We need a three-finger pneumatic gripper for collaborative robots, for picking round parts in machine tending and small assembly. We sell through robot dealers, about 1,500 a year. They fit it, set it up and repair it with hand tools, so valves, speed controls and sensors must be replaceable without taking the jaw drive apart. Their customers swap grippers often. A swap should need one hex key, put the gripper back within half a degree, and be impossible the wrong way round.

At 0.5 MPa each jaw must give 118 N closing and 130 N opening, measured 30 mm out from the face the fingers bolt to. That's for carrying 2.4 kg at a friction of 0.2 while the robot accelerates at 1 m/s². Travel is 4 mm per jaw, at 60 cycles a minute, with opening and closing speeds set separately. Gripping the same part again should repeat within 0.02 mm. The robot needs an "open" and a "closed" signal. With the power off, someone must be able to push the jaws by hand. Shop air can reach 0.6 MPa. It works indoors, with some dry chips about but no coolant spray.

It bolts to an ISO 9409-1-50-4-M6 robot flange. Only one 4 mm air tube and one 8-pin M8 cable (24 V DC) may run to it. Our dealers already stock fingers, so keep that seat: 8 h9 wide, two M4 threads 8 deep and 12 apart, the first 4.5 from the inner end, with a 3 H9 cross slot 2 deep midway. Leave M3 threads for a chip cover. Keep it under 120 mm from robot face to finger face, inside an 80 mm circle with the jaws open (cable connector aside), and under 1 kg, because every gram comes off the robot's payload.

# The design

## What the grip has to supply

Three jaws at 118 N and a friction of 0.2 hold 3 × 118 × 0.2 = 71 N. At 9.8 + 1 m/s² that is 6.6 kg, so the 2.4 kg load has a factor of 2.7.

The harder load is the tipping moment. The finger force acts 30 mm below the jaw face and the drive pulls about 10 mm above it, so the jaw tries to jam in its guide. The air drive must cover that friction too. Structure and seals must take 0.6 MPa.

## Where the valves go

One tube and one cable mean that the valves ride on the gripper. A 10 mm valve is 14.5 mm high. Beside a 62 mm body it would reach a radius of 45.5 mm, outside the 80 mm circle. I stack them above the cylinder instead:

| Layer | Height, mm |
|---|---|
| Jaws below the body | 3 |
| Body | 44 |
| Adapter flange | 7 |
| Valve housing | 34 |
| Tool plate and main plate | 8 + 8 |
| Total | 104 |

## Turning piston force into 118 N

One piston drives a cam with three inclined T-slots. A hook on each jaw runs in its slot, so the jaws move together and centre the part. Air below the piston closes the jaws and air above opens them.

| Option | Result at 0.5 MPa | Verdict |
|---|---|---|
| 32 mm bore, slope 4 in 5 | 346 N at the piston; under 100 N a jaw before guide friction | too weak |
| 40 mm bore, 45° slope | about 100 N a jaw | too weak |
| 40 mm bore, slope 4 in 5 (38.7° to the axis) | 118 to 120 N a jaw | chosen |

For the chosen one:

- The closing area is that of a 40 mm bore less a 12 mm rod, which gives 572 N.
- I allow 42 N of seal drag, an estimate. That leaves 177 N for each jaw.
- At a friction of 0.15 (8.5°) the wedge gives 177 / tan 47.2° = 164 N.
- Near the open end the guide carries about 240 N at its outer end and 63 N at its inner end. Their friction takes 45 N, leaving 118 N.

The opening side has the full bore, 628 N, and the same sum gives a little over 130 N.

The piston stroke is 5.25 mm. At 0.8 that is 4.2 mm, less 0.19 mm of hook play: 4.0 mm at the jaw.

## Guiding a cam that is pushed sideways

If one jaw meets the part first, the cam is pushed sideways. Its stem runs in a guide 9.3 mm long that rises into a recess in the piston, so the length costs little height. I estimate 12 MPa on the guide's main land with one jaw loaded at 0.6 MPa. I fit no bush, and wear there is to be tested; if it is too fast, the guide must be bored out for one.

The piston stops on top of this guide when open and on the cylinder cap when closed. A 0.5 mm gap lets air reach its face at either end.

The bore steps from 40 to 41 to 42 mm. The piston seal measures 40.5 mm outside and passes the opening ports in the 41 step without touching them. The cap's O-ring, 41.6 mm, passes the circlip groove in the 42 step.

## Jaws that move when the power is off

A single two-position five-port valve would keep one chamber under pressure, and the jaws could not be pushed. I use two normally closed three-port valves. With both off, both chambers vent. The wedge is not self-locking, as 38.7° is far above the 8.5° friction angle. The price is that a power cut drops the part. Before any gripper goes to a dealer, the line from each valve to the cylinder must get a pilot-operated check valve with a vent button, which traps the air whether the part is held from outside or from inside, and a test must show how long the seals then hold 2.4 kg with the power off. Still to be worked out are a check valve small enough that passes the air for 60 cycles a minute, its place in the stack with the button in reach, and the crossed passages through which pressure in either line opens the other line's check valve. The model does not have these check valves or their vent buttons yet.

Each valve exhausts through its own needle throttle, so the two speeds are set separately.

## Air and wires through the stack

Drilled galleries in the housing feed both valves. Pressed steel balls close the drill entries. The two outputs drop to the flange, where milled channels and cross-drillings carry them forward to two risers in the body. O-rings seal each face.

Two magnetic switches sit in lengthwise grooves of the body and sense a magnet in the piston. Their leads rise through the flange into a wiring bay, where a small board joins them to the valves and the M8 connector. A loop of lead lets each switch be set anywhere in the stroke. Coils and switches draw 54 mA, or 1.3 W.

## Swapping with one key

Bolting the gripper straight to the robot would save height, but the M6 bolts lie on a 50 mm circle under a 63 mm housing, out of reach. So a main plate stays on the robot, and two clamps pull the tool plate to it over 45° slopes.

- An M5 bolt at 3 N·m pulls about 3 / (0.2 × 0.005) = 3,000 N. At a friction of 0.15 each clamp then presses the plates together with about 1,100 N.
- A 31.95 mm register in a 32 mm recess centres the gripper. A flat on both stops a reversed gripper 5 mm short.
- The clamps are also the keys. They are 17.9 mm wide in 18 mm notches, which allows about 0.1 mm either way at 30 mm radius, or 0.2°. Two swaps can thus differ by 0.4°.
- A spring holds each clamp against its bolt's head, so it opens as the bolt is undone.

## What each piece is made of

At 1,500 a year, bar stock and machining centres suit most pieces. A casting would still need every gallery and thread machined.

| Piece | Material | Process, and what it asks |
|---|---|---|
| Main plate, tool plate | aluminium 6061-T6 | turned, then notched; slopes run out through the far face |
| Clamp | steel C45 | milled from flat bar, nickel plated |
| Valve housing | aluminium 6061-T6 | turned, milled from four sides, galleries drilled in a jig |
| Adapter flange | aluminium 6061-T6 | turned, milled and drilled |
| Body | aluminium 6061-T6 | sawn from a grooved extrusion, bored, T-slots milled in one clamping, hard anodised |
| Cap, piston | aluminium 6061-T6 | turned |
| Wedge cam, jaws | steel 16MnCr5 | milled, case-hardened, ground on the cam's stem and the jaws' guide faces |
| End plate | stainless 304 | laser-cut, countersunk |

Valves, throttles, fitting, connector, switches, seals and magnet are bought. The board is FR4, and the clamp springs are stainless 304.

## Building and repairing it

1. Press the balls into the washed body, flange and housing.
2. Hold the cam short of its place in the body and push in each jaw until its nose stops on the cam. Pushing the cam home hooks all three.
3. Add piston, cap, circlip, end plate and switches.
4. Fit valves, throttles, connector and board to the housing, then screw on the flange.
5. Thread the switch leads up and bolt on the body with three M5 bolts. Close the top with the tool plate.

Valves and throttles come off from outside. A switch needs the tool plate and the three body bolts undone, but the cylinder stays shut.

## Check against the brief

| Target | Verdict |
|---|---|
| 118 N closing, 130 N opening | not shown: the sums reach both with almost no margin, on estimated drag and friction; to be tested, and a force that falls short calls for a smaller slope and a longer stroke |
| 2.4 kg at friction 0.2 | met if the jaw force is, with a factor of 2.7 |
| 2.4 kg held through a power cut | missed: both chambers vent and the part drops; the check valves are still to be designed in |
| 4 mm travel | 4.0 mm nominal, no margin for tolerances, so the piston stroke must grow by 1.25 times the jaw travel they can take; to be measured |
| 60 cycles a minute | 5.25 mm at an estimated 25 mm/s is 0.21 s each way; to be tested |
| Speeds set separately; two signals | met: two throttles, two switches |
| Repeat within 0.02 mm | not shown: the cam's stem has 0.05 mm of play and the jaws 0.06 mm, which must settle the same way at every grip; to be tested, with closer fits if they don't |
| Jaws pushed by hand | both chambers vent and the wedge runs back, with the check valves only while the button of the chamber that shrinks is held down; hand force to be tested |
| Under 120 mm high | 104 mm as drawn, which leaves 16 mm if the check valves need a layer of their own; to be checked |
| Inside 80 mm, jaws open | 72 mm over the jaws' outer corners; to be checked again once the check valves have their place |
| Under 1 kg | met: 776 g intended, and the pieces add up to about 6% more, which leaves about 175 g for the check valves |
| One key, one way round, 0.5° | key and way round met: 3 mm key, flat; 0.4° between swaps as drawn, and tolerances must keep the play in each notch under 0.13 mm to stay within 0.5° |
| Robot flange, tube, cable, finger seat | met: four M6 on 50 mm, spigot 31.46 mm; one 4 mm fitting; one 8-pin M8; seat 7.98 mm wide, M4 8 deep at 4.5 and 16.5 mm, slot 3 wide and 2 deep midway |
| Repair without opening the jaw drive | met |
| Chip cover | met, three M3 threads |
| Dry chips | to be tested |
| Shop air at 0.6 MPa | the cap's 792 N puts only about 5 MPa on the circlip's groove; hooks and jaw slots are to be worked out before release |

Weak spots still open:

- The jaw slots have no wipers, and the wiring bay keeps chips out but is no rated seal. Should chips jam the jaws in the test, wipers must be added.
- The valves fill their window, so one M2 thread of each lies 2.8 mm from a wall. It needs a long drill guided by a jig.

design.py (build123d, millimetres) builds the pieces and their assembly, and ends with product, the parts list, where each made piece names the folder of its shop programs. Its other words: bodies: what moves as one, the first standing still; joins: how the copies of a body hold; joints: a tree, each at 0 in the pose drawn; flexible: thin and springy; stops: copies that meet at the end of a range; loops: pins that close a linkage; springs: their two ends; cables: drawn only; order: each copy with the way it comes from, and how far; show: about six seconds of the product at work; stands: false if it is held, hung or bolted down; mounted: what a wall, door or bench holds; along: threaded on before the wire is fixed; part_of: the larger machine; carries: the load of its use; yearly: how many are made in a year; spec: the ratings, loads, sizes and flows of such a product; drives: what moves each axis; tools: tool points with their payload. Part 1 of 2:

FILE: design.py
"""Three-jaw air gripper for collaborative robots: clamp changer, valve module and a 40 mm wedge-cam chuck."""
from math import atan, cos, degrees, hypot, radians, sin, sqrt, tan
from typing import NamedTuple

from build123d import *


# ---- The stack. Each piece's own heights count from its underside.
JAW_PROUD, BODY_H, FLANGE_H, HOUSING_H, PLATE_H = 3, 44, 7, 34, 8
BODY_D, HOUSING_D = 62, 63
SEAM, LEAD_IN = 0.4, 0.3  # chamfers at the seams, and at bores and pilots
Z_BODY = JAW_PROUD
Z_FLANGE = Z_BODY + BODY_H
Z_HOUSING = Z_FLANGE + FLANGE_H
Z_TOOL = Z_HOUSING + HOUSING_H
Z_MAIN = Z_TOOL + PLATE_H
# Flange and tool plate are held to the housing by low-head M4, each clamping 1.2 diameters of plate so that it keeps its preload.
PLATE_SCREW_L, PLATE_SCREW_HEAD_H, PLATE_SCREW_GRIP = 10, 2.8, 4.8

# ---- Jaws, drawn open
JAW_ANGLES = (270, 30, 150)
JAW_OPEN, JAW_TRAVEL = 14, 4  # from the axis to the inner end of the jaw's face
JAW_L, JAW_W, JAW_H = 21, 7.98, 15  # finger seat 8 h9
WING_W, WING_H = 16, 7
KEY_W, KEY_DEPTH, FINGER_PITCH = 3, 2, 12  # cross slot 3 H9 between two M4
SLIDE_PLAY, WING_PLAY = 0.06, 0.3
WING_SLOT_START, WING_SLOT_R = 3, 7
WING_SLOT_Z = JAW_H - WING_H - JAW_PROUD - SLIDE_PLAY / 2

# ---- Wedge: 4 in 5, for the rated 118 N closing and 130 N opening of each jaw at 0.5 MPa, 30 from its face.
RATIO, LOST_STROKE = 0.8, 0.25  # the lost stroke takes up the hooks' play
STROKE = JAW_TRAVEL / RATIO + LOST_STROKE
WEDGE = degrees(atan(RATIO))
HOOK_Z, HOOK_NOSE, WEDGE_R = 5.3, 6.8, 4  # the hook's underside, its tip, and the wedge face's radius at that height
HOOK_T, HOOK_GROOVE, HOOK_NECK = 2.5, 3, 4
HOOK_PLAY, HOOK_SIDE_PLAY = 0.15, 0.3
CAM_D, CAM_ARM_W, CAM_ROOT_R = 25, 12, 3.2
CAM_H = 8.7  # a jaw whose nose rests on the head's top edge has its hook 0.5 inside the lips
CAM_POCKET_L, CAM_POCKET_W, CAM_POCKET_R, CAM_POCKET_H = 13.5, 13, 3.2, 16.7
NOSE_LEAD_IN, WING_LEAD_IN = 0.5, 0.7  # chamfers at the jaw's inner end
FLARE_START, FLARE = 7.5, 10  # each cam slot widens toward its mouth: from where along the slope, and the angle

# ---- Cylinder
BORE_D, ROD_D = 40, 12
ROD_PLAY, PISTON_PLAY, PILOT_PLAY = 0.05, 0.1, 0.05
BORE_FLOOR, END_GAP = 20, 0.5  # air reaches the piston's face through the gap at either stop
# The rod guide rises from the floor into the piston. One jaw alone at 0.6 MPa puts 12 MPa on its 5.9 long land and 4 MPa on the piston's top land.
GUIDE_D, GUIDE_TOP = 18, 26
ROD_GROOVE_Z, ROD_GROOVE_W, ROD_GROOVE_D = 22.9, 2, 14.64  # 10% squeeze
PISTON_RECESS_D, PISTON_RECESS = GUIDE_D + 1, GUIDE_TOP - BORE_FLOOR - END_GAP
STEM_SEAT, PISTON_WEB, STOP_D = 2.5, 2, 18
PISTON_H = PISTON_RECESS + STEM_SEAT + PISTON_WEB
MAGNET_Z, MAGNET_H, MAGNET_ID, MAGNET_OD = 0.8, 2, 34.5, 39.5
PISTON_GROOVE_Z, PISTON_GROOVE_W, PISTON_GROOVE_D = 3.8, 2.5, 36.5  # 12.5% squeeze
# The bore steps out twice. The opening ports and the circlip groove each lie in a step wider than the O-ring that has to pass them.
BORE_TOP, CAP_SEAL_D, CAP_D, STEP_CONE_H = 32.9, 41, 42, 1
CAP_Z = GUIDE_TOP + STEM_SEAT + PISTON_WEB + STROKE
CAP_H, CAP_CONE_Z, CAP_BOSS_H, CAP_POCKET_D, CAP_POCKET = 4.8, 3.2, 1, 10, 4  # the pocket takes the piston bolt's head
CAP_GROOVE_Z, CAP_GROOVE_W, CAP_GROOVE_D = 0.8, 2, 38.6
CLIP_T, CLIP_GROOVE_D, CLIP_GROOVE_W = 1.75, 44.5, 1.85  # circlip DIN 472 for a 42 bore
FACE_SEAL_DEPTH, STEM_BOSS_D, PORT_SEAL_D = 0.75, 9.2, 5.2  # seats for O-rings of 1 mm cord
Z_PISTON = Z_BODY + BORE_FLOOR + END_GAP
CAM_L = Z_BODY + GUIDE_TOP + STEM_SEAT - HOOK_Z

# ---- Outside of the body
FACE_D, CONE = 54, 30
CONE_H = (BODY_D - FACE_D) / 2 * tan(radians(CONE))
BOLT_ANGLES, BOLT_R, BOLT_POCKET_W, BOLT_SEAT = (330, 90, 210), 26.5, 9.5, 9
END_PLATE_D, END_PLATE_T, END_PLATE_PLAY, END_NOTCH_R, END_NOTCH_W = 31, 2, 0.2, 8.5, 8.4
END_SCREW_R, END_SCREW_HEAD = 11, 6
GROOVE_ANGLES, GROOVE_FLOOR, GROOVE_LIP, GROOVE_W, GROOVE_MOUTH = (70, 110, 190, 230), 23.3, 27, 6.4, 5
OPEN_PORT_Z, CLOSE_PORT_Z = 35, 18
SIDE_PORTS = ((310, OPEN_PORT_Z), (350, CLOSE_PORT_Z))
SIDE_SPOT_D, SIDE_SPOT_R, FRONT_SPOT_D, FRONT_SPOT_Y = 9, 30.3, 9, -29.4
COVER_SCREW_Z, COVER_PIN_Z = 26, 18
RISER_X, RISER_Y = 7, -24.5  # air risers behind the ball plugs
FRONT_PORTS = ((-RISER_X, OPEN_PORT_Z), (RISER_X, CLOSE_PORT_Z))
FLOOR_PORT_R = 17.5
FLOOR_PORT_Y = -sqrt(FLOOR_PORT_R**2 - RISER_X**2)
BALL_D = 2
GALLERY_D, BALL_SEAT_D, BALL_SEAT_DEPTH = 1.85, 1.95, 1.4  # each ball is pressed into a reamed seat, up to its shoulder

# ---- Adapter flange
FLANGE_FLAT_Y = -30.3
PILOT_H, FLANGE_SCREW_R, FLANGE_SCREW_SEAT = 1.5, 16, FLANGE_H - PLATE_SCREW_GRIP
CHANNEL_L, CHANNEL_W, CHANNEL_DEPTH, CHANNEL_SEAT_W = 16, 2, 2, 5
SWITCH_ANGLES, SWITCH_L, SWITCH_T, SWITCH_SENSOR, SWITCH_SCREW_Z = (230, 190), 22, 3.5, 10, 2.5  # open and closed switch
SWITCH_BACK, SWITCH_SCREW_L = GROOVE_LIP + 1.3, 4
LEAD_R, LEAD_HOLE_D = GROOVE_LIP - SWITCH_T / 2, 6.4  # the hole passes the lead's plug, 5.7 across its corners
LEAD_D, BUSH_COLLAR_D, BUSH_COLLAR_H, BUSH_NOSE = 2.4, 7.8, 1, 0.5
LEAD_SPARE = 1.5  # lead left over when a switch is set at the open end of the stroke

# ---- Valve housing
FLAT_Y, FLAT_Z = -28, 7
CONNECTOR_X, CONNECTOR_Z = -8, 28
INLET_X, INLET_Z, INLET_D = 6, 19, 9
INLET_SEAT_Y, STUD_L, GASKET_T = -16, 3.5, 0.4  # the M5 studs of fitting and throttles squeeze 0.5 gaskets
THROTTLE_X, POCKET_W, POCKET_H, POCKET_R = 18.5, 13, 23.5, 6
POCKET_FLOOR_Y = -13
VALVE_PITCH, VALVE_W, VALVE_END_X = 11, 10, 26.5
WINDOW_X, WINDOW_Y, WINDOW_Z, WINDOW_H, WINDOW_R = -6.5, 3.5, 17, 23, 3.2
VALVE_Z = (WINDOW_Z + VALVE_PITCH / 2, WINDOW_Z - VALVE_PITCH / 2)  # the upper valve opens, the lower closes
THROTTLE_Z = (INLET_Z + VALVE_PITCH / 2, INLET_Z - VALVE_PITCH / 2)
VALVE_BODY_L, VALVE_BODY_H, COIL_L, COIL_H, VALVE_PLUG_Y = 11, 12.6, 18, 14.5, 9.5
VALVE_CAP_Y, OVERRIDE_X = 5.5, -6.3
VALVE_P, VALVE_A, VALVE_R = (-3.5, -2.4), (-5.8, 0), (-8, 2.4)  # supply, output and exhaust, from the valve's end
VALVE_SCREWS, VALVE_LUG, VALVE_PORT_D = ((-2.8, 3.2), (-9.8, -3.2)), 1.5, 1.2
MANIFOLD_PORT_D = 1.6  # supply and output ports take the M2 tap drill, as they are drilled from beyond the window's walls
SUPPLY_PORT = (VALVE_P[0], VALVE_P[1] - (MANIFOLD_PORT_D - VALVE_PORT_D) / 2)  # wider than the valve's only on the side away from the output gallery
OUTPUT_Y, SUPPLY_Y = 0.2, -3.8
DROP_X, DROP_D, EXHAUST_END_Y = (7, 13.5), 2.5, -2.5
DROP_BALL_D, DROP_SEAT_D, DROP_SEAT_DEPTH = 3, 2.95, 2.4
BAY_D, BAY_X, BAY_Y, BAY_R, BOSS_W = 57, 0, -24, 4.2, 8  # wiring bay
BAY_FLOOR = WINDOW_Z - WINDOW_H / 2
BAY_WALL, LID_LAND = 2.5, 1.5  # the bay is walled off from the valve window, and ends short of the clamp notches in its lid
COIL_HOLE_D, COIL_COLLAR_D, COIL_WIRE_D, COIL_WIRE_PITCH = 5.4, 6.6, 0.8, 1  # the hole passes a coil plug, 4.9 across its corners
BUSH_L, COIL_BUSH_L = FLANGE_H + BAY_FLOOR + BUSH_NOSE, BUSH_COLLAR_H + BAY_WALL + BUSH_NOSE
LEDGE_Z, SIDE_LEDGE_X, FRONT_LEDGE = 13, -20.5, (-9.5, -3)  # the board's two ledges

# ---- Clamp changer. The register's flat lets the gripper on one way round only. The clamps are its keys, with room for their plating, and clock it within 0.2 degrees.
TOOL_SCREW_X, TOOL_SCREW_Y = 25, 10
RECESS_D, RECESS_DEPTH, REGISTER_H = 32, 5.5, 5
KEY_FLAT_R, KEY_FLAT_ANGLE, KEY_FLAT_BLEND = 14.5, 165, 5
SPIGOT_D, SPIGOT_H, CENTRE_D, ROBOT_R, ROBOT_PIN_D, ROBOT_PIN_DEPTH = 31.46, 3, 13, 25, 6, 5  # ISO 9409-1-50-4-M6: spigot 31.5 f7, pin 6 H7
ROBOT_SLOT_L = 8
NOTCH_W, NOSE_Y, NOSE_H = 18, 23.5, 4  # the lips behind the clamps
SLOPE_END_Y = NOSE_Y - (PLATE_H - NOSE_H)
CLAMP_PLAY, CLAMP_EDGE, NOTCH_LEAD_IN = 0.1, 0.5, 0.6  # the two chamfers lead in a gripper that is offered 1.1 aside or 2 degrees turned
CLAMP_W, CLAMP_H, CLAMP_T, CLAMP_WEB, CLAMP_Y = NOTCH_W - CLAMP_PLAY, 15.6, 9.6, 6.3, 30.3
CLAMP_FLOOR_H = 2 * (NOSE_H - (CLAMP_Y - CLAMP_WEB - NOSE_Y))
# A spring keeps each clamp against its bolt's head: 9 N when clamped, 5 N with the bolt 4.5 turns out and the lips 0.8 clear.
SPRING_D, SPRING_WIRE, SPRING_COILS, SPRING_FREE = 6.6, 0.6, 5, 17
SPRING_SEAT_Y, SPRING_WAY_D, TROUGH_FLOOR_W = RECESS_D / 2 - 0.5, 7, 3
SPRING_L = CLAMP_Y - CLAMP_WEB - SPRING_SEAT_Y
LOW_HEAD_H, M5_HEAD_SEAT, M5_CLEAR, M4_HEAD_SEAT, M4_CLEAR, M3_CLEAR = 3.5, 9, 5.5, 7.5, 4.5, 3.4
DOWEL_D, DOWEL_L = 3, 6
FLANGE_DOWELS, TOOL_DOWELS, BODY_DOWEL = ((26, 0), (-24, 10)), ((19, -6), (14, 21)), (0, -BOLT_R)

# ---- Board
BOARD_T, SOCKET_H, PLUG_SEAT, PLUG_H = 1.6, 4.25, 1.3, 5
BOARD_OUTLINE = (
    (-5, -17.3), (-3, -15.3), (-3, -4), (-10.3, -4), (-10.3, 9.9), (-14.2, 9.9), (-14.2, 18.7), (-20.3, 18.7),
    (-20.3, 2.8), (-25.2, 2.8), (-25.2, -2.2), (-20.3, -2.2), (-20.3, -15), (-14.8, -15), (-12.5, -17.3))
BOARD_SCREWS = ((-22.4, 0.3), (-6, -7.3))  # 6 clear of the bay's walls, for the tap's chuck
SOCKETS = {"J1": (6, -9, -13.5), "J2": (2, -17.3, 16), "J3": (2, -14.3, 2), "J4": (3, -15.3, -3.5), "J5": (3, -16.3, 7.5)}  # ways, x, y
Z_BOARD = Z_HOUSING + LEDGE_Z

UP, DOWN, FRONT, BACK, LEFT = (0, 0, 1), (0, 0, -1), (0, -1, 0), (0, 1, 0), (-1, 0, 0)
ON_BASE = (Align.CENTER, Align.CENTER, Align.MIN)
FROM_LEFT = (Align.MIN, Align.CENTER)
PITCH = {2: 0.4, 2.5: 0.45, 3: 0.5, 4: 0.7, 5: 0.8, 8: 1}  # M8 is the fine thread of the connector
DRILL_POINT = 0.3  # a 118 degree point's length, as a part of the diameter
OUT = 40  # a length that runs clear of any piece


class Drilled(NamedTuple):
    """A hole: its mouth, direction, diameter and full depth. A tapped or reamed one has that size to the depth `sized`."""
    at: tuple
    along: tuple
    d: float
    depth: float
    kind: str = "plain"  # plain, flat, tapped or reamed
    sized: float = 0

    @property
    def core(self):
        return round(self.d - {"tapped": PITCH.get(self.d), "reamed": 0.2}.get(self.kind, 0), 2)


def polar(r, angle, z=None):
    xy = (r * cos(radians(angle)), r * sin(radians(angle)))
    return xy if z is None else (*xy, z)


def inward(angle):
    return polar(-1, angle, 0)


def dowel_seat(xy, z, along):
    return Drilled((*xy, z), along, DOWEL_D, DOWEL_L / 2 + 0.9, "reamed", DOWEL_L / 2 + 0.3)


def dowel_clearance(xy, z, along):
    """The dowel's hole in the piece that lifts off."""
    return Drilled((*xy, z), along, DOWEL_D + 0.1, DOWEL_L / 2 + 0.5)


def ball_seats(galleries):
    return [Drilled(hole.at, hole.along, BALL_SEAT_D, BALL_SEAT_DEPTH) for hole in galleries]


def valve_spots(spot):
    return [(VALVE_END_X + spot[0], WINDOW_Y, z + spot[1]) for z in VALVE_Z]


# ---- Holes of the body
BODY_BOLT_HOLES = [Drilled(polar(BOLT_R, a, BODY_H), DOWN, M5_CLEAR, BODY_H - BOLT_SEAT + 0.5) for a in BOLT_ANGLES]
END_SCREW_HOLES = [Drilled(polar(END_SCREW_R, a, END_PLATE_T), UP, 3, 8.5, "tapped", 7) for a in BOLT_ANGLES]
COVER_THREADS = [Drilled(polar(BODY_D / 2, a, COVER_SCREW_Z), inward(a), 3, 7, "tapped", 5) for a in JAW_ANGLES]
COVER_PIN_HOLES = [Drilled(polar(BODY_D / 2, a, COVER_PIN_Z), inward(a), 4, 4) for a in JAW_ANGLES]
SIDE_SPOTS = [Drilled(polar(BODY_D / 2, a, z), inward(a), SIDE_SPOT_D, BODY_D / 2 - SIDE_SPOT_R, "flat") for a, z in SIDE_PORTS]
SIDE_THREADS = [Drilled(polar(SIDE_SPOT_R, a, z), inward(a), 5, 7.6, "tapped", 6.3) for a, z in SIDE_PORTS]
SIDE_AIRWAYS = [Drilled(polar(SIDE_SPOT_R, a, z), inward(a), 1.5, SIDE_SPOT_R - FLOOR_PORT_R + 0.5) for a, z in SIDE_PORTS]
FRONT_SPOTS = [Drilled((x, -BODY_D / 2, z), BACK, FRONT_SPOT_D, BODY_D / 2 + FRONT_SPOT_Y, "flat") for x, z in FRONT_PORTS]
FRONT_AIRWAYS = [Drilled((x, FRONT_SPOT_Y, z), BACK, GALLERY_D, FLOOR_PORT_Y - FRONT_SPOT_Y + 0.5) for x, z in FRONT_PORTS]
BODY_RISERS = [Drilled((x, RISER_Y, BODY_H), DOWN, 2.5, BODY_H - z + 1.2) for x, z in FRONT_PORTS]
FLOOR_PORTS = [Drilled((*xy, BORE_FLOOR), DOWN, 2.5, BORE_FLOOR - CLOSE_PORT_Z + 1.2, "flat") for xy in ((RISER_X, FLOOR_PORT_Y), polar(FLOOR_PORT_R, SIDE_PORTS[1][0]))]
BODY_DOWEL_HOLES = [dowel_seat(BODY_DOWEL, BODY_H, DOWN)]

# ---- Holes of the flange. A channel in its top leads each valve's output to a cross-drilling
CHANNELS = [((x0, OUTPUT_Y), (x1, OUTPUT_Y - sqrt(CHANNEL_L**2 - (x0 - x1) ** 2))) for x0, (x1, _) in zip(DROP_X, FRONT_PORTS)]
FLANGE_GALLERIES = [Drilled((x, FLANGE_FLAT_Y, FLANGE_H / 2), BACK, GALLERY_D, y - FLANGE_FLAT_Y + 1.5) for _, (x, y) in CHANNELS]
FLANGE_INLETS = [Drilled((*end, FLANGE_H), DOWN, 1.8, FLANGE_H / 2) for _, end in CHANNELS]
FLANGE_OUTLETS = [Drilled((x, RISER_Y, 0), UP, 1.8, FLANGE_H / 2) for x, _ in FRONT_PORTS]
FLANGE_SEAL_SEATS = [Drilled((x, RISER_Y, 0), UP, PORT_SEAL_D, FACE_SEAL_DEPTH, "flat") for x, _ in FRONT_PORTS]
FLANGE_THREADS = [Drilled(polar(BOLT_R, a, 0), UP, 5, FLANGE_H + 1.6, "tapped", FLANGE_H + 1.6) for a in BOLT_ANGLES]
FLANGE_SCREW_HOLES = [Drilled(polar(FLANGE_SCREW_R, a, -PILOT_H), UP, M4_CLEAR, PILOT_H + FLANGE_H + 0.5) for a in JAW_ANGLES]
FLANGE_SCREW_SEATS = [Drilled(polar(FLANGE_SCREW_R, a, -PILOT_H), UP, M4_HEAD_SEAT, PILOT_H + FLANGE_SCREW_SEAT, "flat") for a in JAW_ANGLES]
FLANGE_LEAD_HOLES = [Drilled(polar(LEAD_R, a, 0), UP, LEAD_HOLE_D, FLANGE_H + 0.5) for a in SWITCH_ANGLES]
FLANGE_BUSH_SEATS = [Drilled(hole.at, UP, BUSH_COLLAR_D + 0.2, BUSH_COLLAR_H, "flat") for hole in FLANGE_LEAD_HOLES]
FLANGE_LOWER_DOWELS = [dowel_clearance(BODY_DOWEL, 0, UP)]
FLANGE_UPPER_DOWELS = [dowel_clearance(xy, FLANGE_H, DOWN) for xy in FLANGE_DOWELS]

# ---- Holes of the valve housing
TOOL_SCREWS = [(i * TOOL_SCREW_X, j * TOOL_SCREW_Y) for i in (1, -1) for j in (1, -1)]
CONTACTS = [polar(2, 35 + k * 360 / 7) for k in range(7)] + [(0, 0)]  # pins 1 to 8 of the M8 connector
CONNECTOR_THREAD = [Drilled((CONNECTOR_X, FLAT_Y, CONNECTOR_Z), BACK, 8, 12, "tapped", 7)]
INLET_SEAT = [Drilled((INLET_X, FLAT_Y, INLET_Z), BACK, INLET_D, INLET_SEAT_Y - FLAT_Y, "flat")]
INLET_THREAD = [Drilled((INLET_X, INLET_SEAT_Y, INLET_Z), BACK, 5, 6.3, "tapped", 5)]  # air port M5 x 0.8
INLET_AIRWAY = [Drilled((INLET_X, INLET_SEAT_Y, INLET_Z), BACK, 2.5, SUPPLY_Y - INLET_SEAT_Y + 1.2)]
THROTTLE_THREADS = [Drilled((THROTTLE_X, POCKET_FLOOR_Y, z), BACK, 5, 6.3, "tapped", 5) for z in THROTTLE_Z]
EXHAUSTS = [Drilled((THROTTLE_X, POCKET_FLOOR_Y, z), BACK, 2.5, EXHAUST_END_Y - POCKET_FLOOR_Y, "flat") for z in THROTTLE_Z]
HOUSING_GALLERIES = [
    Drilled((sqrt((HOUSING_D / 2) ** 2 - y**2), y, z), LEFT, GALLERY_D, HOUSING_D / 2 - x + 0.3)
    for x, y, z in ((DROP_X[0], OUTPUT_Y, VALVE_Z[0]), (DROP_X[1], OUTPUT_Y, VALVE_Z[1]), (INLET_X, SUPPLY_Y, INLET_Z))
]
SUPPLY_RISER = [Drilled((VALVE_END_X + VALVE_P[0], SUPPLY_Y, 0), UP, GALLERY_D, VALVE_Z[0] + VALVE_P[1] + 1)]
DROPS = [Drilled((x, OUTPUT_Y, 0), UP, DROP_D, z + 1.2) for x, z in zip(DROP_X, VALVE_Z)]
# The upper valve's drop runs on to the top face, from where its crossing is deburred; a ball under the tool plate closes it
DROP_MOUTH = [Drilled((DROP_X[0], OUTPUT_Y, HOUSING_H), DOWN, DROP_D, HOUSING_H - VALVE_Z[0])]
DROP_SEAT = [Drilled(hole.at, DOWN, DROP_SEAT_D, DROP_SEAT_DEPTH) for hole in DROP_MOUTH]
VALVE_PORTS = [Drilled(at, FRONT, MANIFOLD_PORT_D, WINDOW_Y - y) for spot, y in ((SUPPLY_PORT, SUPPLY_Y), (VALVE_A, OUTPUT_Y)) for at in valve_spots(spot)]
EXHAUST_PORTS = [Drilled((x, EXHAUST_END_Y, z), BACK, VALVE_PORT_D, y - EXHAUST_END_Y + 0.5) for x, y, z in valve_spots(VALVE_R)]  # drilled through the throttles' holes
VALVE_THREADS = [Drilled(at, FRONT, 2, 4.8, "tapped", 4.15) for spot in VALVE_SCREWS for at in valve_spots(spot)]
HOUSING_TOP_THREADS = [Drilled((*xy, HOUSING_H), DOWN, 4, 8.2, "tapped", 7) for xy in TOOL_SCREWS]
HOUSING_BASE_THREADS = [Drilled(polar(FLANGE_SCREW_R, a, 0), UP, 4, 8.2, "tapped", 7) for a in JAW_ANGLES]
BOLT_RELIEFS = [Drilled(polar(BOLT_R, a, 0), UP, 6, 3.8, "flat") for a in BOLT_ANGLES]
HOUSING_LEAD_HOLES = [Drilled(polar(LEAD_R, a, 0), UP, LEAD_HOLE_D, LEDGE_Z + PLUG_H + 2, "flat") for a in SWITCH_ANGLES]
COIL_LEAD_HOLES = [Drilled((WINDOW_X, WINDOW_Y + VALVE_PLUG_Y, z), LEFT, COIL_HOLE_D, BAY_WALL + 0.5) for z in VALVE_Z]
BOARD_THREADS = [Drilled((*xy, LEDGE_Z), DOWN, 2, 5.4, "tapped", 4.3) for xy in BOARD_SCREWS]
HOUSING_LOWER_DOWELS = [dowel_seat(xy, 0, UP) for xy in FLANGE_DOWELS]
HOUSING_UPPER_DOWELS = [dowel_seat(xy, HOUSING_H, DOWN) for xy in TOOL_DOWELS]

# ---- Holes of the changer, the jaw and the cam
TOOL_SCREW_HOLES = [Drilled((*xy, PLATE_H), DOWN, M4_CLEAR, PLATE_H + 0.5) for xy in TOOL_SCREWS]
TOOL_SCREW_SEATS = [Drilled((*xy, PLATE_H), DOWN, M4_HEAD_SEAT, PLATE_H - PLATE_SCREW_GRIP, "flat") for xy in TOOL_SCREWS]
TOOL_DOWEL_HOLES = [dowel_clearance(xy, 0, UP) for xy in TOOL_DOWELS]
SPRING_WAYS = [Drilled((0, s * HOUSING_D / 2, 0), (0, -s, 0), SPRING_WAY_D, HOUSING_D / 2 - SPRING_SEAT_Y - DRILL_POINT * (SPRING_WAY_D - SPRING_D)) for s in (-1, 1)]
CLAMP_THREADS = [Drilled((0, s * SPRING_SEAT_Y, 0), (0, -s, 0), 5, 12.5, "tapped", 11) for s in (-1, 1)]
ROBOT_BOLT_HOLES = [Drilled(polar(ROBOT_R, a, 0), UP, 6.6, PLATE_H + 0.5) for a in range(45, 360, 90)]  # the four low-head M6 go in at the robot
ROBOT_BOLT_SEATS = [Drilled(hole.at, UP, 10.5, 4.3, "flat") for hole in ROBOT_BOLT_HOLES]
ROBOT_PIN_SEAT = [Drilled((-ROBOT_R, 0, PLATE_H), DOWN, ROBOT_PIN_D, ROBOT_PIN_DEPTH + 0.6, "reamed", ROBOT_PIN_DEPTH)]
CLAMP_HOLE = [Drilled((0, 0, 0), BACK, M5_CLEAR, CLAMP_WEB + 0.5)]
CLAMP_SEAT = [Drilled((0, 0, 0), BACK, M5_HEAD_SEAT, LOW_HEAD_H, "flat")]
FINGER_THREADS = [Drilled((JAW_L / 2 + s * FINGER_PITCH / 2, 0, 0), UP, 4, 10, "tapped", 8) for s in (-1, 1)]
END_PLATE_HOLES = [Drilled(polar(END_SCREW_R, a, 0), UP, M3_CLEAR, END_PLATE_T + 2) for a in BOLT_ANGLES]
STEM_THREAD = [Drilled((0, 0, CAM_L), DOWN, 5, 13, "tapped", 11.5)]


# ---- Features and sketches that several pieces share
def drill(holes, mouth=0.0):
    """Takes holes out of the piece being built; mouth is the chamfer at their entry."""
    for hole in holes:
        with Locations(Plane(hole.at, z_dir=hole.along)):
            Cylinder(hole.core / 2, hole.depth, align=ON_BASE, mode=Mode.SUBTRACT)
            if hole.sized:
                Cylinder(hole.d / 2, hole.sized, align=ON_BASE, mode=Mode.SUBTRACT)
            if hole.kind == "plain":  # a mouth on a curved wall is cleared
                Cylinder(hole.d / 2, 0.6, mode=Mode.SUBTRACT)
            if mouth:
                Cone(hole.d / 2 + mouth, hole.d / 2, mouth, align=ON_BASE, mode=Mode.SUBTRACT)


def half_section(*points):
    """A face in XZ through (radius, height) points, to revolve about Z."""
    with BuildSketch(Plane.XZ) as section:
        Polygon(*points, align=None)
    return section.sketch


def ring_groove(d0, d1, z, width):
    revolve(half_section((d0 / 2, z), (d1 / 2, z), (d1 / 2, z + width), (d0 / 2, z + width)), mode=Mode.SUBTRACT)


def hexagon(af, z0, z1, turn=0):
    """A hexagon collar with its corners turned off."""
    r = af / 2
    with BuildPart() as collar:
        with BuildSketch(Plane.XY.offset(z0)):
            RegularPolygon(r, 6, major_radius=False, rotation=turn)
        extrude(amount=z1 - z0)
        revolve(half_section((0, z0), (r - 0.1, z0), (r + 1, z0 + 0.6), (r + 1, z1 - 0.6), (r - 0.1, z1), (0, z1)), mode=Mode.INTERSECT)
    return collar.part


def wedge_plane(r, z):
    """The wedge face through (r, 0, z): its x runs up the slope, its z outward and down."""
    a = radians(WEDGE)
    return Plane((r, 0, z), x_dir=(sin(a), 0, cos(a)), z_dir=(cos(a), 0, -sin(a)))


def flared_flank(width, end):
    """One flank of a cam slot on the wedge face, from below the cam up to `end`."""
    return [(-6, width / 2), (FLARE_START, width / 2), (end, width / 2 + (end - FLARE_START) * tan(radians(FLARE)))]


def cap_step(play=0.0):
    """The cone that leads the cap's O-ring in and that the cap then rests on, in the cap's heights."""
    z = CAP_CONE_Z - play * STEP_CONE_H / (CAP_D - CAP_SEAL_D)
    return [((CAP_SEAL_D - play) / 2, z), ((CAP_D - play) / 2, z + STEP_CONE_H)]


def three_arms(length, width, root_r, tip_r=0.0):
    with BuildSketch() as arms:
        with PolarLocations(0, 3, JAW_ANGLES[0]):
            Rectangle(length, width, align=FROM_LEFT)
        fillet(arms.vertices().sort_by_distance((0, 0, 0))[:3], root_r)
        if tip_r:
            fillet(arms.vertices().sort_by_distance((0, 0, 0))[-6:], tip_r)
    return arms.sketch


def groove_section(floor, mouth, play=0.0):
    """A switch groove along +x, or the switch that fills it."""
    wide, narrow = GROOVE_W / 2 - play, GROOVE_MOUTH / 2 - play
    side = [(floor, wide), (GROOVE_LIP + play, wide), (GROOVE_LIP + play + wide - narrow, narrow), (mouth, narrow)]
    return [(x, -y) for x, y in side] + side[::-1]


def body_profile():
    """The extruded section, with its four switch grooves."""
    with BuildSketch() as profile:
        Circle(BODY_D / 2)
        for angle in GROOVE_ANGLES:
            Polygon(*groove_section(GROOVE_FLOOR, OUT), align=None, rotation=angle, mode=Mode.SUBTRACT)
    return profile.sketch


def cam_pocket():
    return three_arms(CAM_POCKET_L, CAM_POCKET_W, CAM_POCKET_R, CAM_POCKET_R)


def bolt_pocket():
    with BuildSketch() as pocket:
        SlotCenterPoint((BODY_D / 2, 0), (BOLT_R, 0), BOLT_POCKET_W)
    return pocket.sketch


def throttle_pocket():
    with BuildSketch(Plane.XZ.offset(-POCKET_FLOOR_Y)) as pocket:
        with Locations((THROTTLE_X, INLET_Z)):
            RectangleRounded(POCKET_W, POCKET_H, POCKET_R)
    return pocket.sketch


def valve_window():
    """Its floor is the valves' manifold face."""
    with BuildSketch(Plane.XZ.offset(-WINDOW_Y)) as window:
        with Locations((WINDOW_X, WINDOW_Z)):
            RectangleRounded(2 * OUT, WINDOW_H, WINDOW_R, align=FROM_LEFT)
    return window.sketch


def channel_place(start, end):
    way = Vector(end) - Vector(start)
    return Plane((Vector(start) + Vector(end)) / 2, x_dir=way, z_dir=UP).location


def bay_outline(deep):
    """The wiring bay above the board's ledges or, if deep, between them."""
    with BuildSketch() as bay:
        Circle(BAY_D / 2)
        with Locations((BAY_X, BAY_Y)):
            Rectangle(OUT, 2 * OUT, align=(Align.MAX, Align.MIN), mode=Mode.INTERSECT)
        with Locations((WINDOW_X - BAY_WALL, WINDOW_Y - BAY_WALL)):
            Rectangle(OUT, OUT, align=(Align.MIN, Align.MIN), mode=Mode.SUBTRACT)
        with PolarLocations(SLOPE_END_Y - LID_LAND, 2, 90):
            Rectangle(OUT, NOTCH_W + 2 * LID_LAND, align=FROM_LEFT, mode=Mode.SUBTRACT)
        if deep:
            with Locations((SIDE_LEDGE_X, 0)):
                Rectangle(OUT, 2 * OUT, align=(Align.MAX, Align.CENTER), mode=Mode.SUBTRACT)
            with Locations(FRONT_LEDGE):
                Rectangle(OUT, OUT, align=(Align.MIN, Align.MAX), mode=Mode.SUBTRACT)
        else:
            for y in (-TOOL_SCREW_Y, TOOL_SCREW_Y):
                SlotCenterPoint((-OUT, y), (-TOOL_SCREW_X, y), BOSS_W, mode=Mode.SUBTRACT)
        offset(amount=-BAY_R)
        offset(amount=BAY_R)
    return bay.sketch


def register_outline(play=0.0):
    """The tool plate's recess with its flat or, with play, the main plate's register."""
    with BuildSketch() as outline:
        Circle((RECESS_D - play) / 2)
        with PolarLocations(KEY_FLAT_R - play / 2, 1, KEY_FLAT_ANGLE):
            Rectangle(OUT, OUT, align=FROM_LEFT, mode=Mode.SUBTRACT)
        fillet(outline.edges().filter_by(GeomType.LINE)[0].vertices(), KEY_FLAT_BLEND)
    return outline.sketch


def clamp_outline():
    with BuildSketch(Plane.XZ) as outline:
        Rectangle(CLAMP_W, CLAMP_H)
        chamfer(outline.vertices(), CLAMP_EDGE)
    return outline.sketch


def clamp_notches(seam_z, way):
    """Two opposite notches, each leaving a lip with a 45 degree slope at the seam. The slope runs out through the far face"""
    for s in (-1, 1):
        with BuildSketch(Plane.YZ) as notch:
            side = ((OUT, 0), (NOSE_Y, 0), (NOSE_Y, NOSE_H), (SLOPE_END_Y, PLATE_H), (OUT, PLATE_H))
            Polygon(*[(s * y, seam_z + way * z) for y, z in side], align=None)
        extrude(notch.sketch, amount=NOTCH_W / 2, both=True, mode=Mode.SUBTRACT)


def rim(d, height, edge=SEAM):
    """The outer wall of a plate's half section, upward."""
    return (d / 2 - edge, 0), (d / 2, edge), (d / 2, height - edge), (d / 2 - edge, height)


# ---- Made pieces
def make_body():
    with BuildPart() as body:
        extrude(body_profile(), amount=BODY_H)
        revolve(half_section((FACE_D / 2, 0), (OUT, 0), (OUT, (OUT - FACE_D / 2) * tan(radians(CONE)))), mode=Mode.SUBTRACT)
        # Rod guide, cylinder and the two steps for the cap, each with its lead-in
        revolve(half_section(
            (0, 0), (ROD_D / 2, 0), (ROD_D / 2, GUIDE_TOP - LEAD_IN), (ROD_D / 2 + LEAD_IN, GUIDE_TOP), (GUIDE_D / 2, GUIDE_TOP), (GUIDE_D / 2, BORE_FLOOR),
            (BORE_D / 2, BORE_FLOOR), (BORE_D / 2, BORE_TOP), (CAP_SEAL_D / 2, BORE_TOP + STEP_CONE_H), *[(r, CAP_Z + z) for r, z in cap_step()],
            (CAP_D / 2, BODY_H - 2 * LEAD_IN), (CAP_D / 2 + LEAD_IN, BODY_H), (0, BODY_H)), mode=Mode.SUBTRACT)
        ring_groove(ROD_D, ROD_GROOVE_D, ROD_GROOVE_Z, ROD_GROOVE_W)
        ring_groove(CAP_D, CLIP_GROOVE_D, CAP_Z + CAP_H, CLIP_GROOVE_W)
        # End plate recess and cam pocket
        Cylinder((END_PLATE_D + END_PLATE_PLAY) / 2, END_PLATE_T, align=ON_BASE, mode=Mode.SUBTRACT)
        extrude(cam_pocket(), amount=CAM_POCKET_H, mode=Mode.SUBTRACT)
        with Locations((0, 0, CAM_POCKET_H)):
            Cone(ROD_D / 2 + LEAD_IN, ROD_D / 2, LEAD_IN, align=ON_BASE, mode=Mode.SUBTRACT)
        # T-slots; the ledges are chamfered to clear the jaws' ground corners
        half = (JAW_W + SLIDE_PLAY) / 2
        flank = [(half, 0), (half, WING_SLOT_Z - LEAD_IN), (half + LEAD_IN, WING_SLOT_Z)]
        with BuildSketch(*[Plane.YZ.rotated((0, 0, angle)) for angle in JAW_ANGLES]):
            Polygon(*flank, *[(-y, z) for y, z in flank[::-1]], align=None)
        extrude(amount=OUT, mode=Mode.SUBTRACT)
        with BuildSketch(Plane.XY.offset(WING_SLOT_Z)):
            with PolarLocations(WING_SLOT_START, 3, JAW_ANGLES[0]):
                RectangleRounded(OUT, WING_W + WING_PLAY, WING_SLOT_R, align=FROM_LEFT)
        extrude(amount=WING_H + SLIDE_PLAY, mode=Mode.SUBTRACT)
        # Open pockets for the bolt heads
        for angle in BOLT_ANGLES:
            extrude(Rot(0, 0, angle) * bolt_pocket(), amount=BOLT_SEAT, mode=Mode.SUBTRACT)
        drill(BODY_BOLT_HOLES + END_SCREW_HOLES + COVER_PIN_HOLES + FRONT_SPOTS)
        drill(SIDE_SPOTS, BODY_D / 2 - SIDE_SPOT_R)
        drill(SIDE_THREADS + COVER_THREADS + BODY_DOWEL_HOLES, LEAD_IN)
        drill(BODY_RISERS + FLOOR_PORTS + SIDE_AIRWAYS + FRONT_AIRWAYS + ball_seats(FRONT_AIRWAYS))
    return body.part


def wing_lead_in():
    """The 45 degree plane that takes the sharp lower edge off the wings' inner end; its z points into the scrap."""
    z = JAW_H - WING_H
    edge = WEDGE_R + RATIO * (z - HOOK_Z) + (HOOK_T + HOOK_GROOVE) / cos(radians(WEDGE)) - JAW_OPEN
    return Plane((edge + WING_LEAD_IN, 0, z), x_dir=(-1, 0, 1), z_dir=(-1, 0, -1))


def make_jaw():
    """x = 0 at the inner end of the finger seat, which lies on z = 0."""
    nose = HOOK_NOSE - JAW_OPEN
    wedge = wedge_plane(WEDGE_R - JAW_OPEN, HOOK_Z)
    with BuildPart() as jaw:
        with BuildSketch(Plane.YZ.offset(nose)) as tee:
            Rectangle(JAW_W, JAW_H, align=(Align.CENTER, Align.MIN))
            with Locations((0, JAW_H - WING_H / 2)):
                Rectangle(WING_W, WING_H)
            chamfer([v for v in tee.vertices() if abs(v.X) > JAW_W / 2 + 1], LEAD_IN)
        extrude(amount=JAW_L - nose)
        Box(OUT, OUT, HOOK_Z, align=(Align.MAX, Align.CENTER, Align.MIN), mode=Mode.SUBTRACT)
        with Locations((JAW_L / 2, 0, 0)):
            Box(KEY_W, OUT, KEY_DEPTH, align=ON_BASE, mode=Mode.SUBTRACT)
        # The inclined hook: wedge face, head, and a groove each side for the cam's lips
        split(bisect_by=wedge, keep=Keep.TOP)
        with Locations(wedge):
            with Locations((0, (JAW_W + OUT) / 2, 0), (0, -(JAW_W + OUT) / 2, 0)):
                Box(OUT, OUT, HOOK_T, align=ON_BASE, mode=Mode.SUBTRACT)
            with Locations((0, (HOOK_NECK + OUT) / 2, HOOK_T), (0, -(HOOK_NECK + OUT) / 2, HOOK_T)):
                Box(OUT, OUT, HOOK_GROOVE, align=ON_BASE, mode=Mode.SUBTRACT)
        # Lead-ins: the nose finds the slots of body and cam, and the wings ride up on the ledges
        with BuildSketch():
            with Locations((nose, JAW_W / 2), (nose, -JAW_W / 2)):
                RegularPolygon(NOSE_LEAD_IN, 4)
        extrude(amount=JAW_H, mode=Mode.SUBTRACT)
        with Locations(wing_lead_in()):
            with Locations((0, (JAW_W + OUT) / 2, 0), (0, -(JAW_W + OUT) / 2, 0)):
                Box(2 * WING_LEAD_IN, OUT, WING_LEAD_IN, align=ON_BASE, mode=Mode.SUBTRACT)
        drill(FINGER_THREADS, LEAD_IN)
    return jaw.part


def make_cam():
    stem, shoulder = (ROD_D - ROD_PLAY) / 2, CAM_L - FACE_SEAL_DEPTH
    with BuildPart() as cam:
        Cylinder(CAM_D / 2, CAM_H, align=ON_BASE)
        extrude(three_arms(OUT, CAM_ARM_W, CAM_ROOT_R), amount=CAM_H, mode=Mode.INTERSECT)
        # An inclined T-slot with a flared mouth in each arm, under a face parallel to it
        slopes = [Plane(Rot(0, 0, angle) * wedge_plane(WEDGE_R, 0).location) for angle in JAW_ANGLES]
        for width, height in ((JAW_W, HOOK_T + HOOK_PLAY), (HOOK_NECK, OUT)):
            flank = flared_flank(width + HOOK_SIDE_PLAY, OUT / 2)
            with BuildSketch(*slopes):
                Polygon(*[(s, -y) for s, y in flank], *flank[::-1], align=None)
            extrude(amount=height, mode=Mode.SUBTRACT)
        with Locations(*[slope.offset(HOOK_T + HOOK_GROOVE - HOOK_SIDE_PLAY) for slope in slopes]):
            Box(OUT, OUT, OUT, align=ON_BASE, mode=Mode.SUBTRACT)
        # The stem ends in a boss that the piston is bolted to, with the O-ring round it
        revolve(half_section((0, CAM_H), (stem, CAM_H), (stem, shoulder - 2 * LEAD_IN), (stem - LEAD_IN, shoulder), (STEM_BOSS_D / 2, shoulder), (STEM_BOSS_D / 2, CAM_L), (0, CAM_L)))
        drill(STEM_THREAD)
    return cam.part


def make_piston():
    r, seat, top = (BORE_D - PISTON_PLAY) / 2, PISTON_RECESS + STEM_SEAT, PISTON_H - END_GAP
    with BuildPart() as piston:
        revolve(half_section(
            (M5_CLEAR / 2, seat), (ROD_D / 2, seat), (ROD_D / 2, PISTON_RECESS + LEAD_IN), (ROD_D / 2 + LEAD_IN, PISTON_RECESS),
            (PISTON_RECESS_D / 2, PISTON_RECESS), (PISTON_RECESS_D / 2, LEAD_IN), (PISTON_RECESS_D / 2 + LEAD_IN, 0), *rim(2 * r, top, LEAD_IN),
            (STOP_D / 2, top), (STOP_D / 2, PISTON_H), (M5_CLEAR / 2, PISTON_H)))
        ring_groove(MAGNET_ID, BORE_D, MAGNET_Z, MAGNET_H)
        ring_groove(PISTON_GROOVE_D, BORE_D, PISTON_GROOVE_Z, PISTON_GROOVE_W)
    return piston.part


def make_cap():
    (spigot, _), (collar, _) = step = cap_step(PISTON_PLAY)
    with BuildPart() as cap:
        revolve(half_section(
            (0, CAP_POCKET), (CAP_POCKET_D / 2, CAP_POCKET), (CAP_POCKET_D / 2, 0), (spigot - LEAD_IN, 0), (spigot, LEAD_IN), *step,
            (collar, CAP_H - LEAD_IN), (collar - LEAD_IN, CAP_H), (STOP_D / 2, CAP_H), (STOP_D / 2, CAP_H + CAP_BOSS_H), (0, CAP_H + CAP_BOSS_H)))
        ring_groove(CAP_GROOVE_D, CAP_D, CAP_GROOVE_Z, CAP_GROOVE_W)
    return cap.part


def end_plate_outline():
    with BuildSketch() as outline:
        Circle(END_PLATE_D / 2)
        with PolarLocations(END_NOTCH_R, 3, JAW_ANGLES[0]):
            Rectangle(OUT, END_NOTCH_W, align=FROM_LEFT, mode=Mode.SUBTRACT)
    return outline.sketch


def make_end_plate():
    with BuildPart() as plate:
        extrude(end_plate_outline(), amount=END_PLATE_T)
        drill(END_PLATE_HOLES, (END_SCREW_HEAD - M3_CLEAR) / 2)
    return plate.part


def make_flange():
    pilot = (CAP_D - PILOT_PLAY) / 2
    with BuildPart() as flange:
        revolve(half_section((0, -PILOT_H), (pilot - LEAD_IN, -PILOT_H), (pilot, LEAD_IN - PILOT_H), (pilot, 0), *rim(BODY_D, FLANGE_H, LEAD_IN), (0, FLANGE_H)))
        split(bisect_by=Plane((0, FLANGE_FLAT_Y, 0), z_dir=BACK), keep=Keep.TOP)
        for width, depth in ((CHANNEL_SEAT_W, FACE_SEAL_DEPTH), (CHANNEL_W, CHANNEL_DEPTH)):
            with BuildSketch(Plane.XY.offset(FLANGE_H)):
                with Locations(*[channel_place(*ends) for ends in CHANNELS]):
                    SlotCenterToCenter(CHANNEL_L, width)
            extrude(amount=-depth, mode=Mode.SUBTRACT)
        drill(FLANGE_THREADS + FLANGE_LOWER_DOWELS + FLANGE_UPPER_DOWELS, LEAD_IN)
        drill(FLANGE_SCREW_HOLES + FLANGE_SCREW_SEATS + FLANGE_LEAD_HOLES + FLANGE_BUSH_SEATS)
        drill(FLANGE_GALLERIES + ball_seats(FLANGE_GALLERIES) + FLANGE_INLETS + FLANGE_OUTLETS + FLANGE_SEAL_SEATS)
    return flange.part


def pocket_rims(housing):
    """The edges at which the throttle pocket and the window's walls meet the outside."""
    def is_rim(p):
        outside = hypot(p.X, p.Y) > HOUSING_D / 2 - 0.01 or p.Y < FLAT_Y + 0.01
        pocket = p.X > THROTTLE_X - POCKET_W / 2 - 0.01 and p.Y < POCKET_FLOOR_Y and FLAT_Z + 0.01 < p.Z < INLET_Z + POCKET_H / 2 + 0.01
        window = p.Y > WINDOW_Y + 0.01 and abs(p.Z - WINDOW_Z) < WINDOW_H / 2 + 0.01
        return outside and (pocket or window)
    return [edge for edge in housing.edges() if is_rim(edge @ 0.5) and min((edge @ 0).Z, (edge @ 1).Z) != FLAT_Z]


def housing_blank():
    """The turned housing with its flat, throttle pocket and valve window."""
    with BuildPart() as blank:
        revolve(half_section((0, 0), *rim(HOUSING_D, HOUSING_H), (0, HOUSING_H)))
        with Locations((0, FLAT_Y, FLAT_Z)):
            Box(OUT, OUT, OUT, align=(Align.CENTER, Align.MAX, Align.MIN), mode=Mode.SUBTRACT)
        extrude(throttle_pocket(), amount=OUT, mode=Mode.SUBTRACT)
        extrude(valve_window(), amount=-OUT, mode=Mode.SUBTRACT)
    return blank.part


def make_housing():
    with BuildPart() as housing:
        add(housing_blank())
        chamfer(pocket_rims(housing), SEAM)
        # Wiring bay
        for z, deep in ((LEDGE_Z, False), (BAY_FLOOR, True)):
            extrude(Pos(0, 0, z) * bay_outline(deep), amount=OUT, dir=UP, mode=Mode.SUBTRACT)
        drill(CONNECTOR_THREAD + INLET_SEAT + INLET_THREAD + THROTTLE_THREADS + VALVE_THREADS + BOARD_THREADS + BOLT_RELIEFS + COIL_LEAD_HOLES)
        drill(HOUSING_TOP_THREADS + HOUSING_BASE_THREADS + HOUSING_LOWER_DOWELS + HOUSING_UPPER_DOWELS + HOUSING_LEAD_HOLES, LEAD_IN)
        drill(INLET_AIRWAY + EXHAUSTS + DROPS + DROP_MOUTH + SUPPLY_RISER + HOUSING_GALLERIES + VALVE_PORTS + EXHAUST_PORTS)
        drill(ball_seats(SUPPLY_RISER + HOUSING_GALLERIES) + DROP_SEAT)
    return housing.part


def make_tool_plate():
    floor, depth = TROUGH_FLOOR_W / 2, SPRING_WAY_D / 2
    with BuildPart() as plate:
        revolve(half_section((0, 0), *rim(HOUSING_D, PLATE_H), (0, PLATE_H)))
        extrude(Pos(0, 0, PLATE_H) * register_outline(), amount=RECESS_DEPTH, dir=DOWN, mode=Mode.SUBTRACT)
        chamfer(plate.faces().sort_by(Axis.Z)[-1].inner_wires()[0].edges(), SEAM)
        clamp_notches(PLATE_H, -1)
        # Lead-in round the mouth of each notch
        with BuildSketch(Plane.XY.offset(PLATE_H)):
            with PolarLocations(NOSE_Y - NOTCH_LEAD_IN, 2, 90):
                Rectangle(OUT, NOTCH_W + 2 * NOTCH_LEAD_IN, align=FROM_LEFT)
        extrude(amount=-NOTCH_LEAD_IN, taper=45, mode=Mode.SUBTRACT)
        # Troughs for the clamp bolts and their springs
        with BuildSketch(Plane.XZ):
            Polygon((-floor, PLATE_H - depth), (floor, PLATE_H - depth), (floor + depth, PLATE_H), (-floor - depth, PLATE_H), align=None)
        extrude(amount=OUT, both=True, mode=Mode.SUBTRACT)
        drill(TOOL_SCREW_HOLES + TOOL_SCREW_SEATS)
        drill(TOOL_DOWEL_HOLES, LEAD_IN)
    return plate.part


def make_main_plate():
    spigot, top = SPIGOT_D / 2, PLATE_H + SPIGOT_H
    with BuildPart() as plate:
        revolve(half_section((0, 0), *rim(HOUSING_D, PLATE_H), (spigot, PLATE_H), (spigot, top - SEAM), (spigot - SEAM, top), (0, top)))
        extrude(register_outline(PILOT_PLAY), amount=REGISTER_H, dir=DOWN)
        chamfer(plate.faces().sort_by(Axis.Z)[0].edges(), SEAM)
        drill([Drilled((0, 0, top), DOWN, CENTRE_D, OUT)], SEAM)
        clamp_notches(0, 1)
        with BuildSketch(Plane.XY.offset(PLATE_H)):
            with Locations((ROBOT_R, 0)):
                SlotOverall(ROBOT_SLOT_L, ROBOT_PIN_D)
        extrude(amount=-ROBOT_PIN_DEPTH, mode=Mode.SUBTRACT)
        drill(SPRING_WAYS + CLAMP_THREADS + ROBOT_BOLT_HOLES + ROBOT_BOLT_SEATS)
        # Each spring centres itself in the drill's point
        with Locations(*[Plane(hole.at, z_dir=hole.along).offset(hole.depth) for hole in SPRING_WAYS]):
            Cone(SPRING_WAY_D / 2, 0, DRILL_POINT * SPRING_WAY_D, align=ON_BASE, mode=Mode.SUBTRACT)
        drill(ROBOT_PIN_SEAT, LEAD_IN)
    return plate.part


def make_clamp():
    """The outer face lies on y = 0 and the flared groove opens to +y."""
    floor, mouth = CLAMP_FLOOR_H / 2, CLAMP_FLOOR_H / 2 + CLAMP_T - CLAMP_WEB
    with BuildPart() as clamp:
        extrude(clamp_outline(), amount=CLAMP_T, dir=BACK)
        chamfer(clamp.faces().sort_by(Axis.Y)[0].edges(), SEAM)
        with BuildSketch(Plane.YZ):
            Polygon((CLAMP_WEB, -floor), (CLAMP_T, -mouth), (CLAMP_T, mouth), (CLAMP_WEB, floor), align=None)
        extrude(amount=CLAMP_W, both=True, mode=Mode.SUBTRACT)
        drill(CLAMP_HOLE)
        drill(CLAMP_SEAT, LEAD_IN)
    return clamp.part

def make_clamp_spring():
    with BuildPart() as spring:
        Cylinder(SPRING_D / 2, SPRING_L, align=ON_BASE)
        Hole(SPRING_D / 2 - SPRING_WIRE)
    return spring.part


def board_outline():
    with BuildSketch() as outline:
        Polygon(*BOARD_OUTLINE, align=None)
        fillet(outline.vertices(), 1)
    return outline.sketch


def make_board():
    with BuildPart() as board:
        extrude(board_outline(), amount=BOARD_T, dir=UP)
        with Locations(*BOARD_SCREWS):
            Hole(1.1)
    return board.part


# ---- Standard parts
def make_socket_screw(d, length, head_d, head_h, af):
    with BuildPart() as screw:
        tip, edge = 0.12 * d, 0.06 * d
        revolve(half_section((0, -length), (d / 2 - tip, -length), (d / 2, tip - length), (d / 2, 0), (head_d / 2, 0), (head_d / 2, head_h - edge), (head_d / 2 - edge, head_h), (0, head_h)))
        with BuildSketch(Plane.XY.offset(head_h)):
            RegularPolygon(af / 2, 6, major_radius=False)
        extrude(amount=-d / 2, mode=Mode.SUBTRACT)
    return screw.part


def make_set_screw(d, length, af):
    with BuildPart() as screw:
        revolve(half_section((0, -length), (0.38 * d, -length), (d / 2, 0.12 * d - length), (d / 2, -0.05 * d), (0.45 * d, 0), (0, 0)))
        with BuildSketch():
            RegularPolygon(af / 2, 6, major_radius=False)
        extrude(amount=-length / 2, mode=Mode.SUBTRACT)
    return screw.part


def cross_recess(top, span, depth):
    for plane in (Plane.XZ, Plane.YZ):
        with BuildSketch(plane) as wing:
            Polygon((-span / 2, top), (-span / 8, top - depth), (span / 8, top - depth), (span / 2, top), align=None)
        extrude(wing.sketch, amount=span / 10, both=True, mode=Mode.SUBTRACT)


def make_end_screw():
    head = END_SCREW_HEAD / 2
    with BuildPart() as screw:
        revolve(half_section((0, -8), (1.2, -8), (1.5, -7.7), (1.5, 1.5 - head), (head - 0.1, -0.1), (head - 0.1, 0), (0, 0)))
        cross_recess(0, 3.2, 1.7)
    return screw.part


def make_pan_screw():
    with BuildPart() as screw:
        revolve(half_section((0, -5), (0.75, -5), (1, -4.75), (1, 0), (2, 0), (2, 1.6), (0, 1.6)))
        fillet(screw.edges().filter_by(GeomType.CIRCLE).sort_by(Axis.Z)[-1], 0.8)
        cross_recess(1.6, 2, 1.1)
    return screw.part


def make_dowel(d, length):
    with BuildPart() as dowel:
        revolve(half_section((0, 0), *rim(d, length, d / 10), (0, length)))
    return dowel.part


def make_ball(d):
    with BuildPart() as ball:
        Sphere(d / 2)
    return ball.part


def make_o_ring(bore, cord):
    with BuildPart() as ring:
        Torus((bore + cord) / 2, cord / 2)
    return ring.part


def make_channel_ring():
    """An O-ring of 1 mm cord as it lies in its oval seat."""
    with BuildPart() as ring:
        with BuildSketch():
            SlotCenterToCenter(CHANNEL_L, CHANNEL_SEAT_W)
            SlotCenterToCenter(CHANNEL_L, CHANNEL_SEAT_W - 2, mode=Mode.SUBTRACT)
        extrude(amount=0.5, both=True)
        fillet(ring.edges().filter_by(Axis.Z, reverse=True), 0.48)
    return ring.part


def make_magnet():
    with BuildPart() as magnet:
        Cylinder(MAGNET_OD / 2, MAGNET_H, align=ON_BASE)
        Hole(MAGNET_ID / 2)
        Box(OUT, 0.5, OUT, align=(Align.MIN, Align.CENTER, Align.CENTER), mode=Mode.SUBTRACT)
    return magnet.part


def make_circlip():
    with BuildPart() as clip:
        with BuildSketch():
            Circle(CLIP_GROOVE_D / 2)
            with Locations((0.9, 0)):
                Circle(CLIP_GROOVE_D / 2 - 3.2, mode=Mode.SUBTRACT)
            Rectangle(OUT, 8, align=FROM_LEFT, mode=Mode.SUBTRACT)
            with Locations(polar(18.2, 20), polar(18.2, -20)):
                Circle(2.6)
                Circle(1.25, mode=Mode.SUBTRACT)
        extrude(amount=CLIP_T)
    return clip.part


# ---- Bought units. A valve's origin lies on its manifold face, at its outer end.
def gasket_outline(margin):
    with BuildSketch(Plane.XZ) as outline:
        with Locations(VALVE_P, VALVE_A, VALVE_R):
            Circle(VALVE_PORT_D / 2 + margin)
    return outline.sketch


def make_valve_body():
    with BuildPart() as valve:
        Box(VALVE_BODY_L, VALVE_BODY_H, VALVE_W, align=(Align.MAX, Align.MIN, Align.CENTER))
        chamfer(valve.edges().filter_by(Axis.X), 0.3)
        with BuildSketch(Plane.YZ):
            with Locations((10.9, 0)):
                Rectangle(2.4, 8)
            with Locations((VALVE_CAP_Y, 0)):
                Circle(4)
        extrude(amount=-0.5, mode=Mode.SUBTRACT)
        # Guards beside the override button
        with Locations((OVERRIDE_X, VALVE_BODY_H, 2.3), (OVERRIDE_X, VALVE_BODY_H, -2.3)):
            Box(5, 5, 0.6)
        with BuildSketch(Plane.XZ.offset(-VALVE_LUG)):
            with Locations(*VALVE_SCREWS):
                Circle(2.1)
        extrude(amount=-OUT, mode=Mode.SUBTRACT)
        extrude(gasket_outline(1.4), amount=-0.5, mode=Mode.SUBTRACT)
        drill([Drilled((x, 0, z), BACK, 2.2, VALVE_LUG) for x, z in VALVE_SCREWS])
        drill([Drilled((x, 0, z), BACK, VALVE_PORT_D, 3) for x, z in (VALVE_P, VALVE_A, VALVE_R)])
    return valve.part


def make_valve_coil():
    with BuildPart() as coil:
        with Locations((-VALVE_BODY_L, 0.3, 0)):
            Box(COIL_L, COIL_H - 0.3, VALVE_W, align=(Align.MAX, Align.MIN, Align.CENTER))
        fillet(coil.edges().filter_by(Axis.X), 0.8)
        drill([Drilled((x, 0, z), BACK, 4.2, COIL_H) for x, z in VALVE_SCREWS])
        with Locations((-VALVE_BODY_L - COIL_L, VALVE_PLUG_Y, 0)):
            Box(2 * (SOCKET_H - PLUG_SEAT), 2.96, 1.96, mode=Mode.SUBTRACT)
    return coil.part


def make_valve_cap():
    with BuildPart() as cap:
        revolve(half_section((0, -0.5), (3.7, -0.5), (3.7, 0.3), (3.4, 0.6), (2.8, 0.6), (2.6, 0.3), (1.8, 0.3), (1.6, 0.5), (0, 0.5)))
    return cap.part


def make_valve_button():
    with BuildPart() as button:
        Box(2.8, 2.4, 3.8, align=(Align.CENTER, Align.MIN, Align.CENTER))
        fillet(button.edges().filter_by(Axis.Y), 0.6)
    return button.part


def make_valve_gasket():
    with BuildPart() as gasket:
        extrude(gasket_outline(1.2), amount=-0.6)
        drill([Drilled((x, 0, z), BACK, VALVE_PORT_D, 1) for x, z in (VALVE_P, VALVE_A, VALVE_R)])
    return gasket.part


def make_throttle():
    """M5 stud below z = 0; above it body hexagon, round silencer, lock nut and slotted needle."""
    with BuildPart() as throttle:
        revolve(half_section(
            (1, -STUD_L), (2.5, -STUD_L), (2.5, GASKET_T), (4, GASKET_T), (4, 1), (3.2, 1), (3.2, 3.8), (4, 3.8), (4, 5.3), (3.7, 5.6), (3, 5.6), (3, 7.6), (2.1, 7.6),
            (2.1, 10.3), (1.9, 10.5), (1.5, 10.5), (1.4, 10.2), (0, 10.2), (0, 2), (1, 2)))
        add(hexagon(8, 1, 3, 10))
        add(hexagon(7, 5.6, 7.4, 30))
        with Locations((0, 0, 10.2)):
            Box(2.7, 0.7, 1.6, rotation=(0, 0, 15), mode=Mode.SUBTRACT)
    return throttle.part


def make_fitting():
    with BuildPart() as fitting:
        revolve(half_section((1.25, -STUD_L), (2.5, -STUD_L), (2.5, GASKET_T), (4, GASKET_T), (4, 13.2), (3.7, 13.5), (2.8, 13.5), (2.8, 11), (3.2, 11), (3.2, 10), (2, 10), (2, 2.5), (1.25, 2.5)))
        with BuildSketch():
            RegularPolygon(1.3, 6, major_radius=False)
        extrude(amount=2.5, mode=Mode.SUBTRACT)
    return fitting.part


def make_port_gasket():
    with BuildPart() as gasket:
        Cylinder(3.9, 0.5, align=ON_BASE)
        Hole(2.5)
    return gasket.part
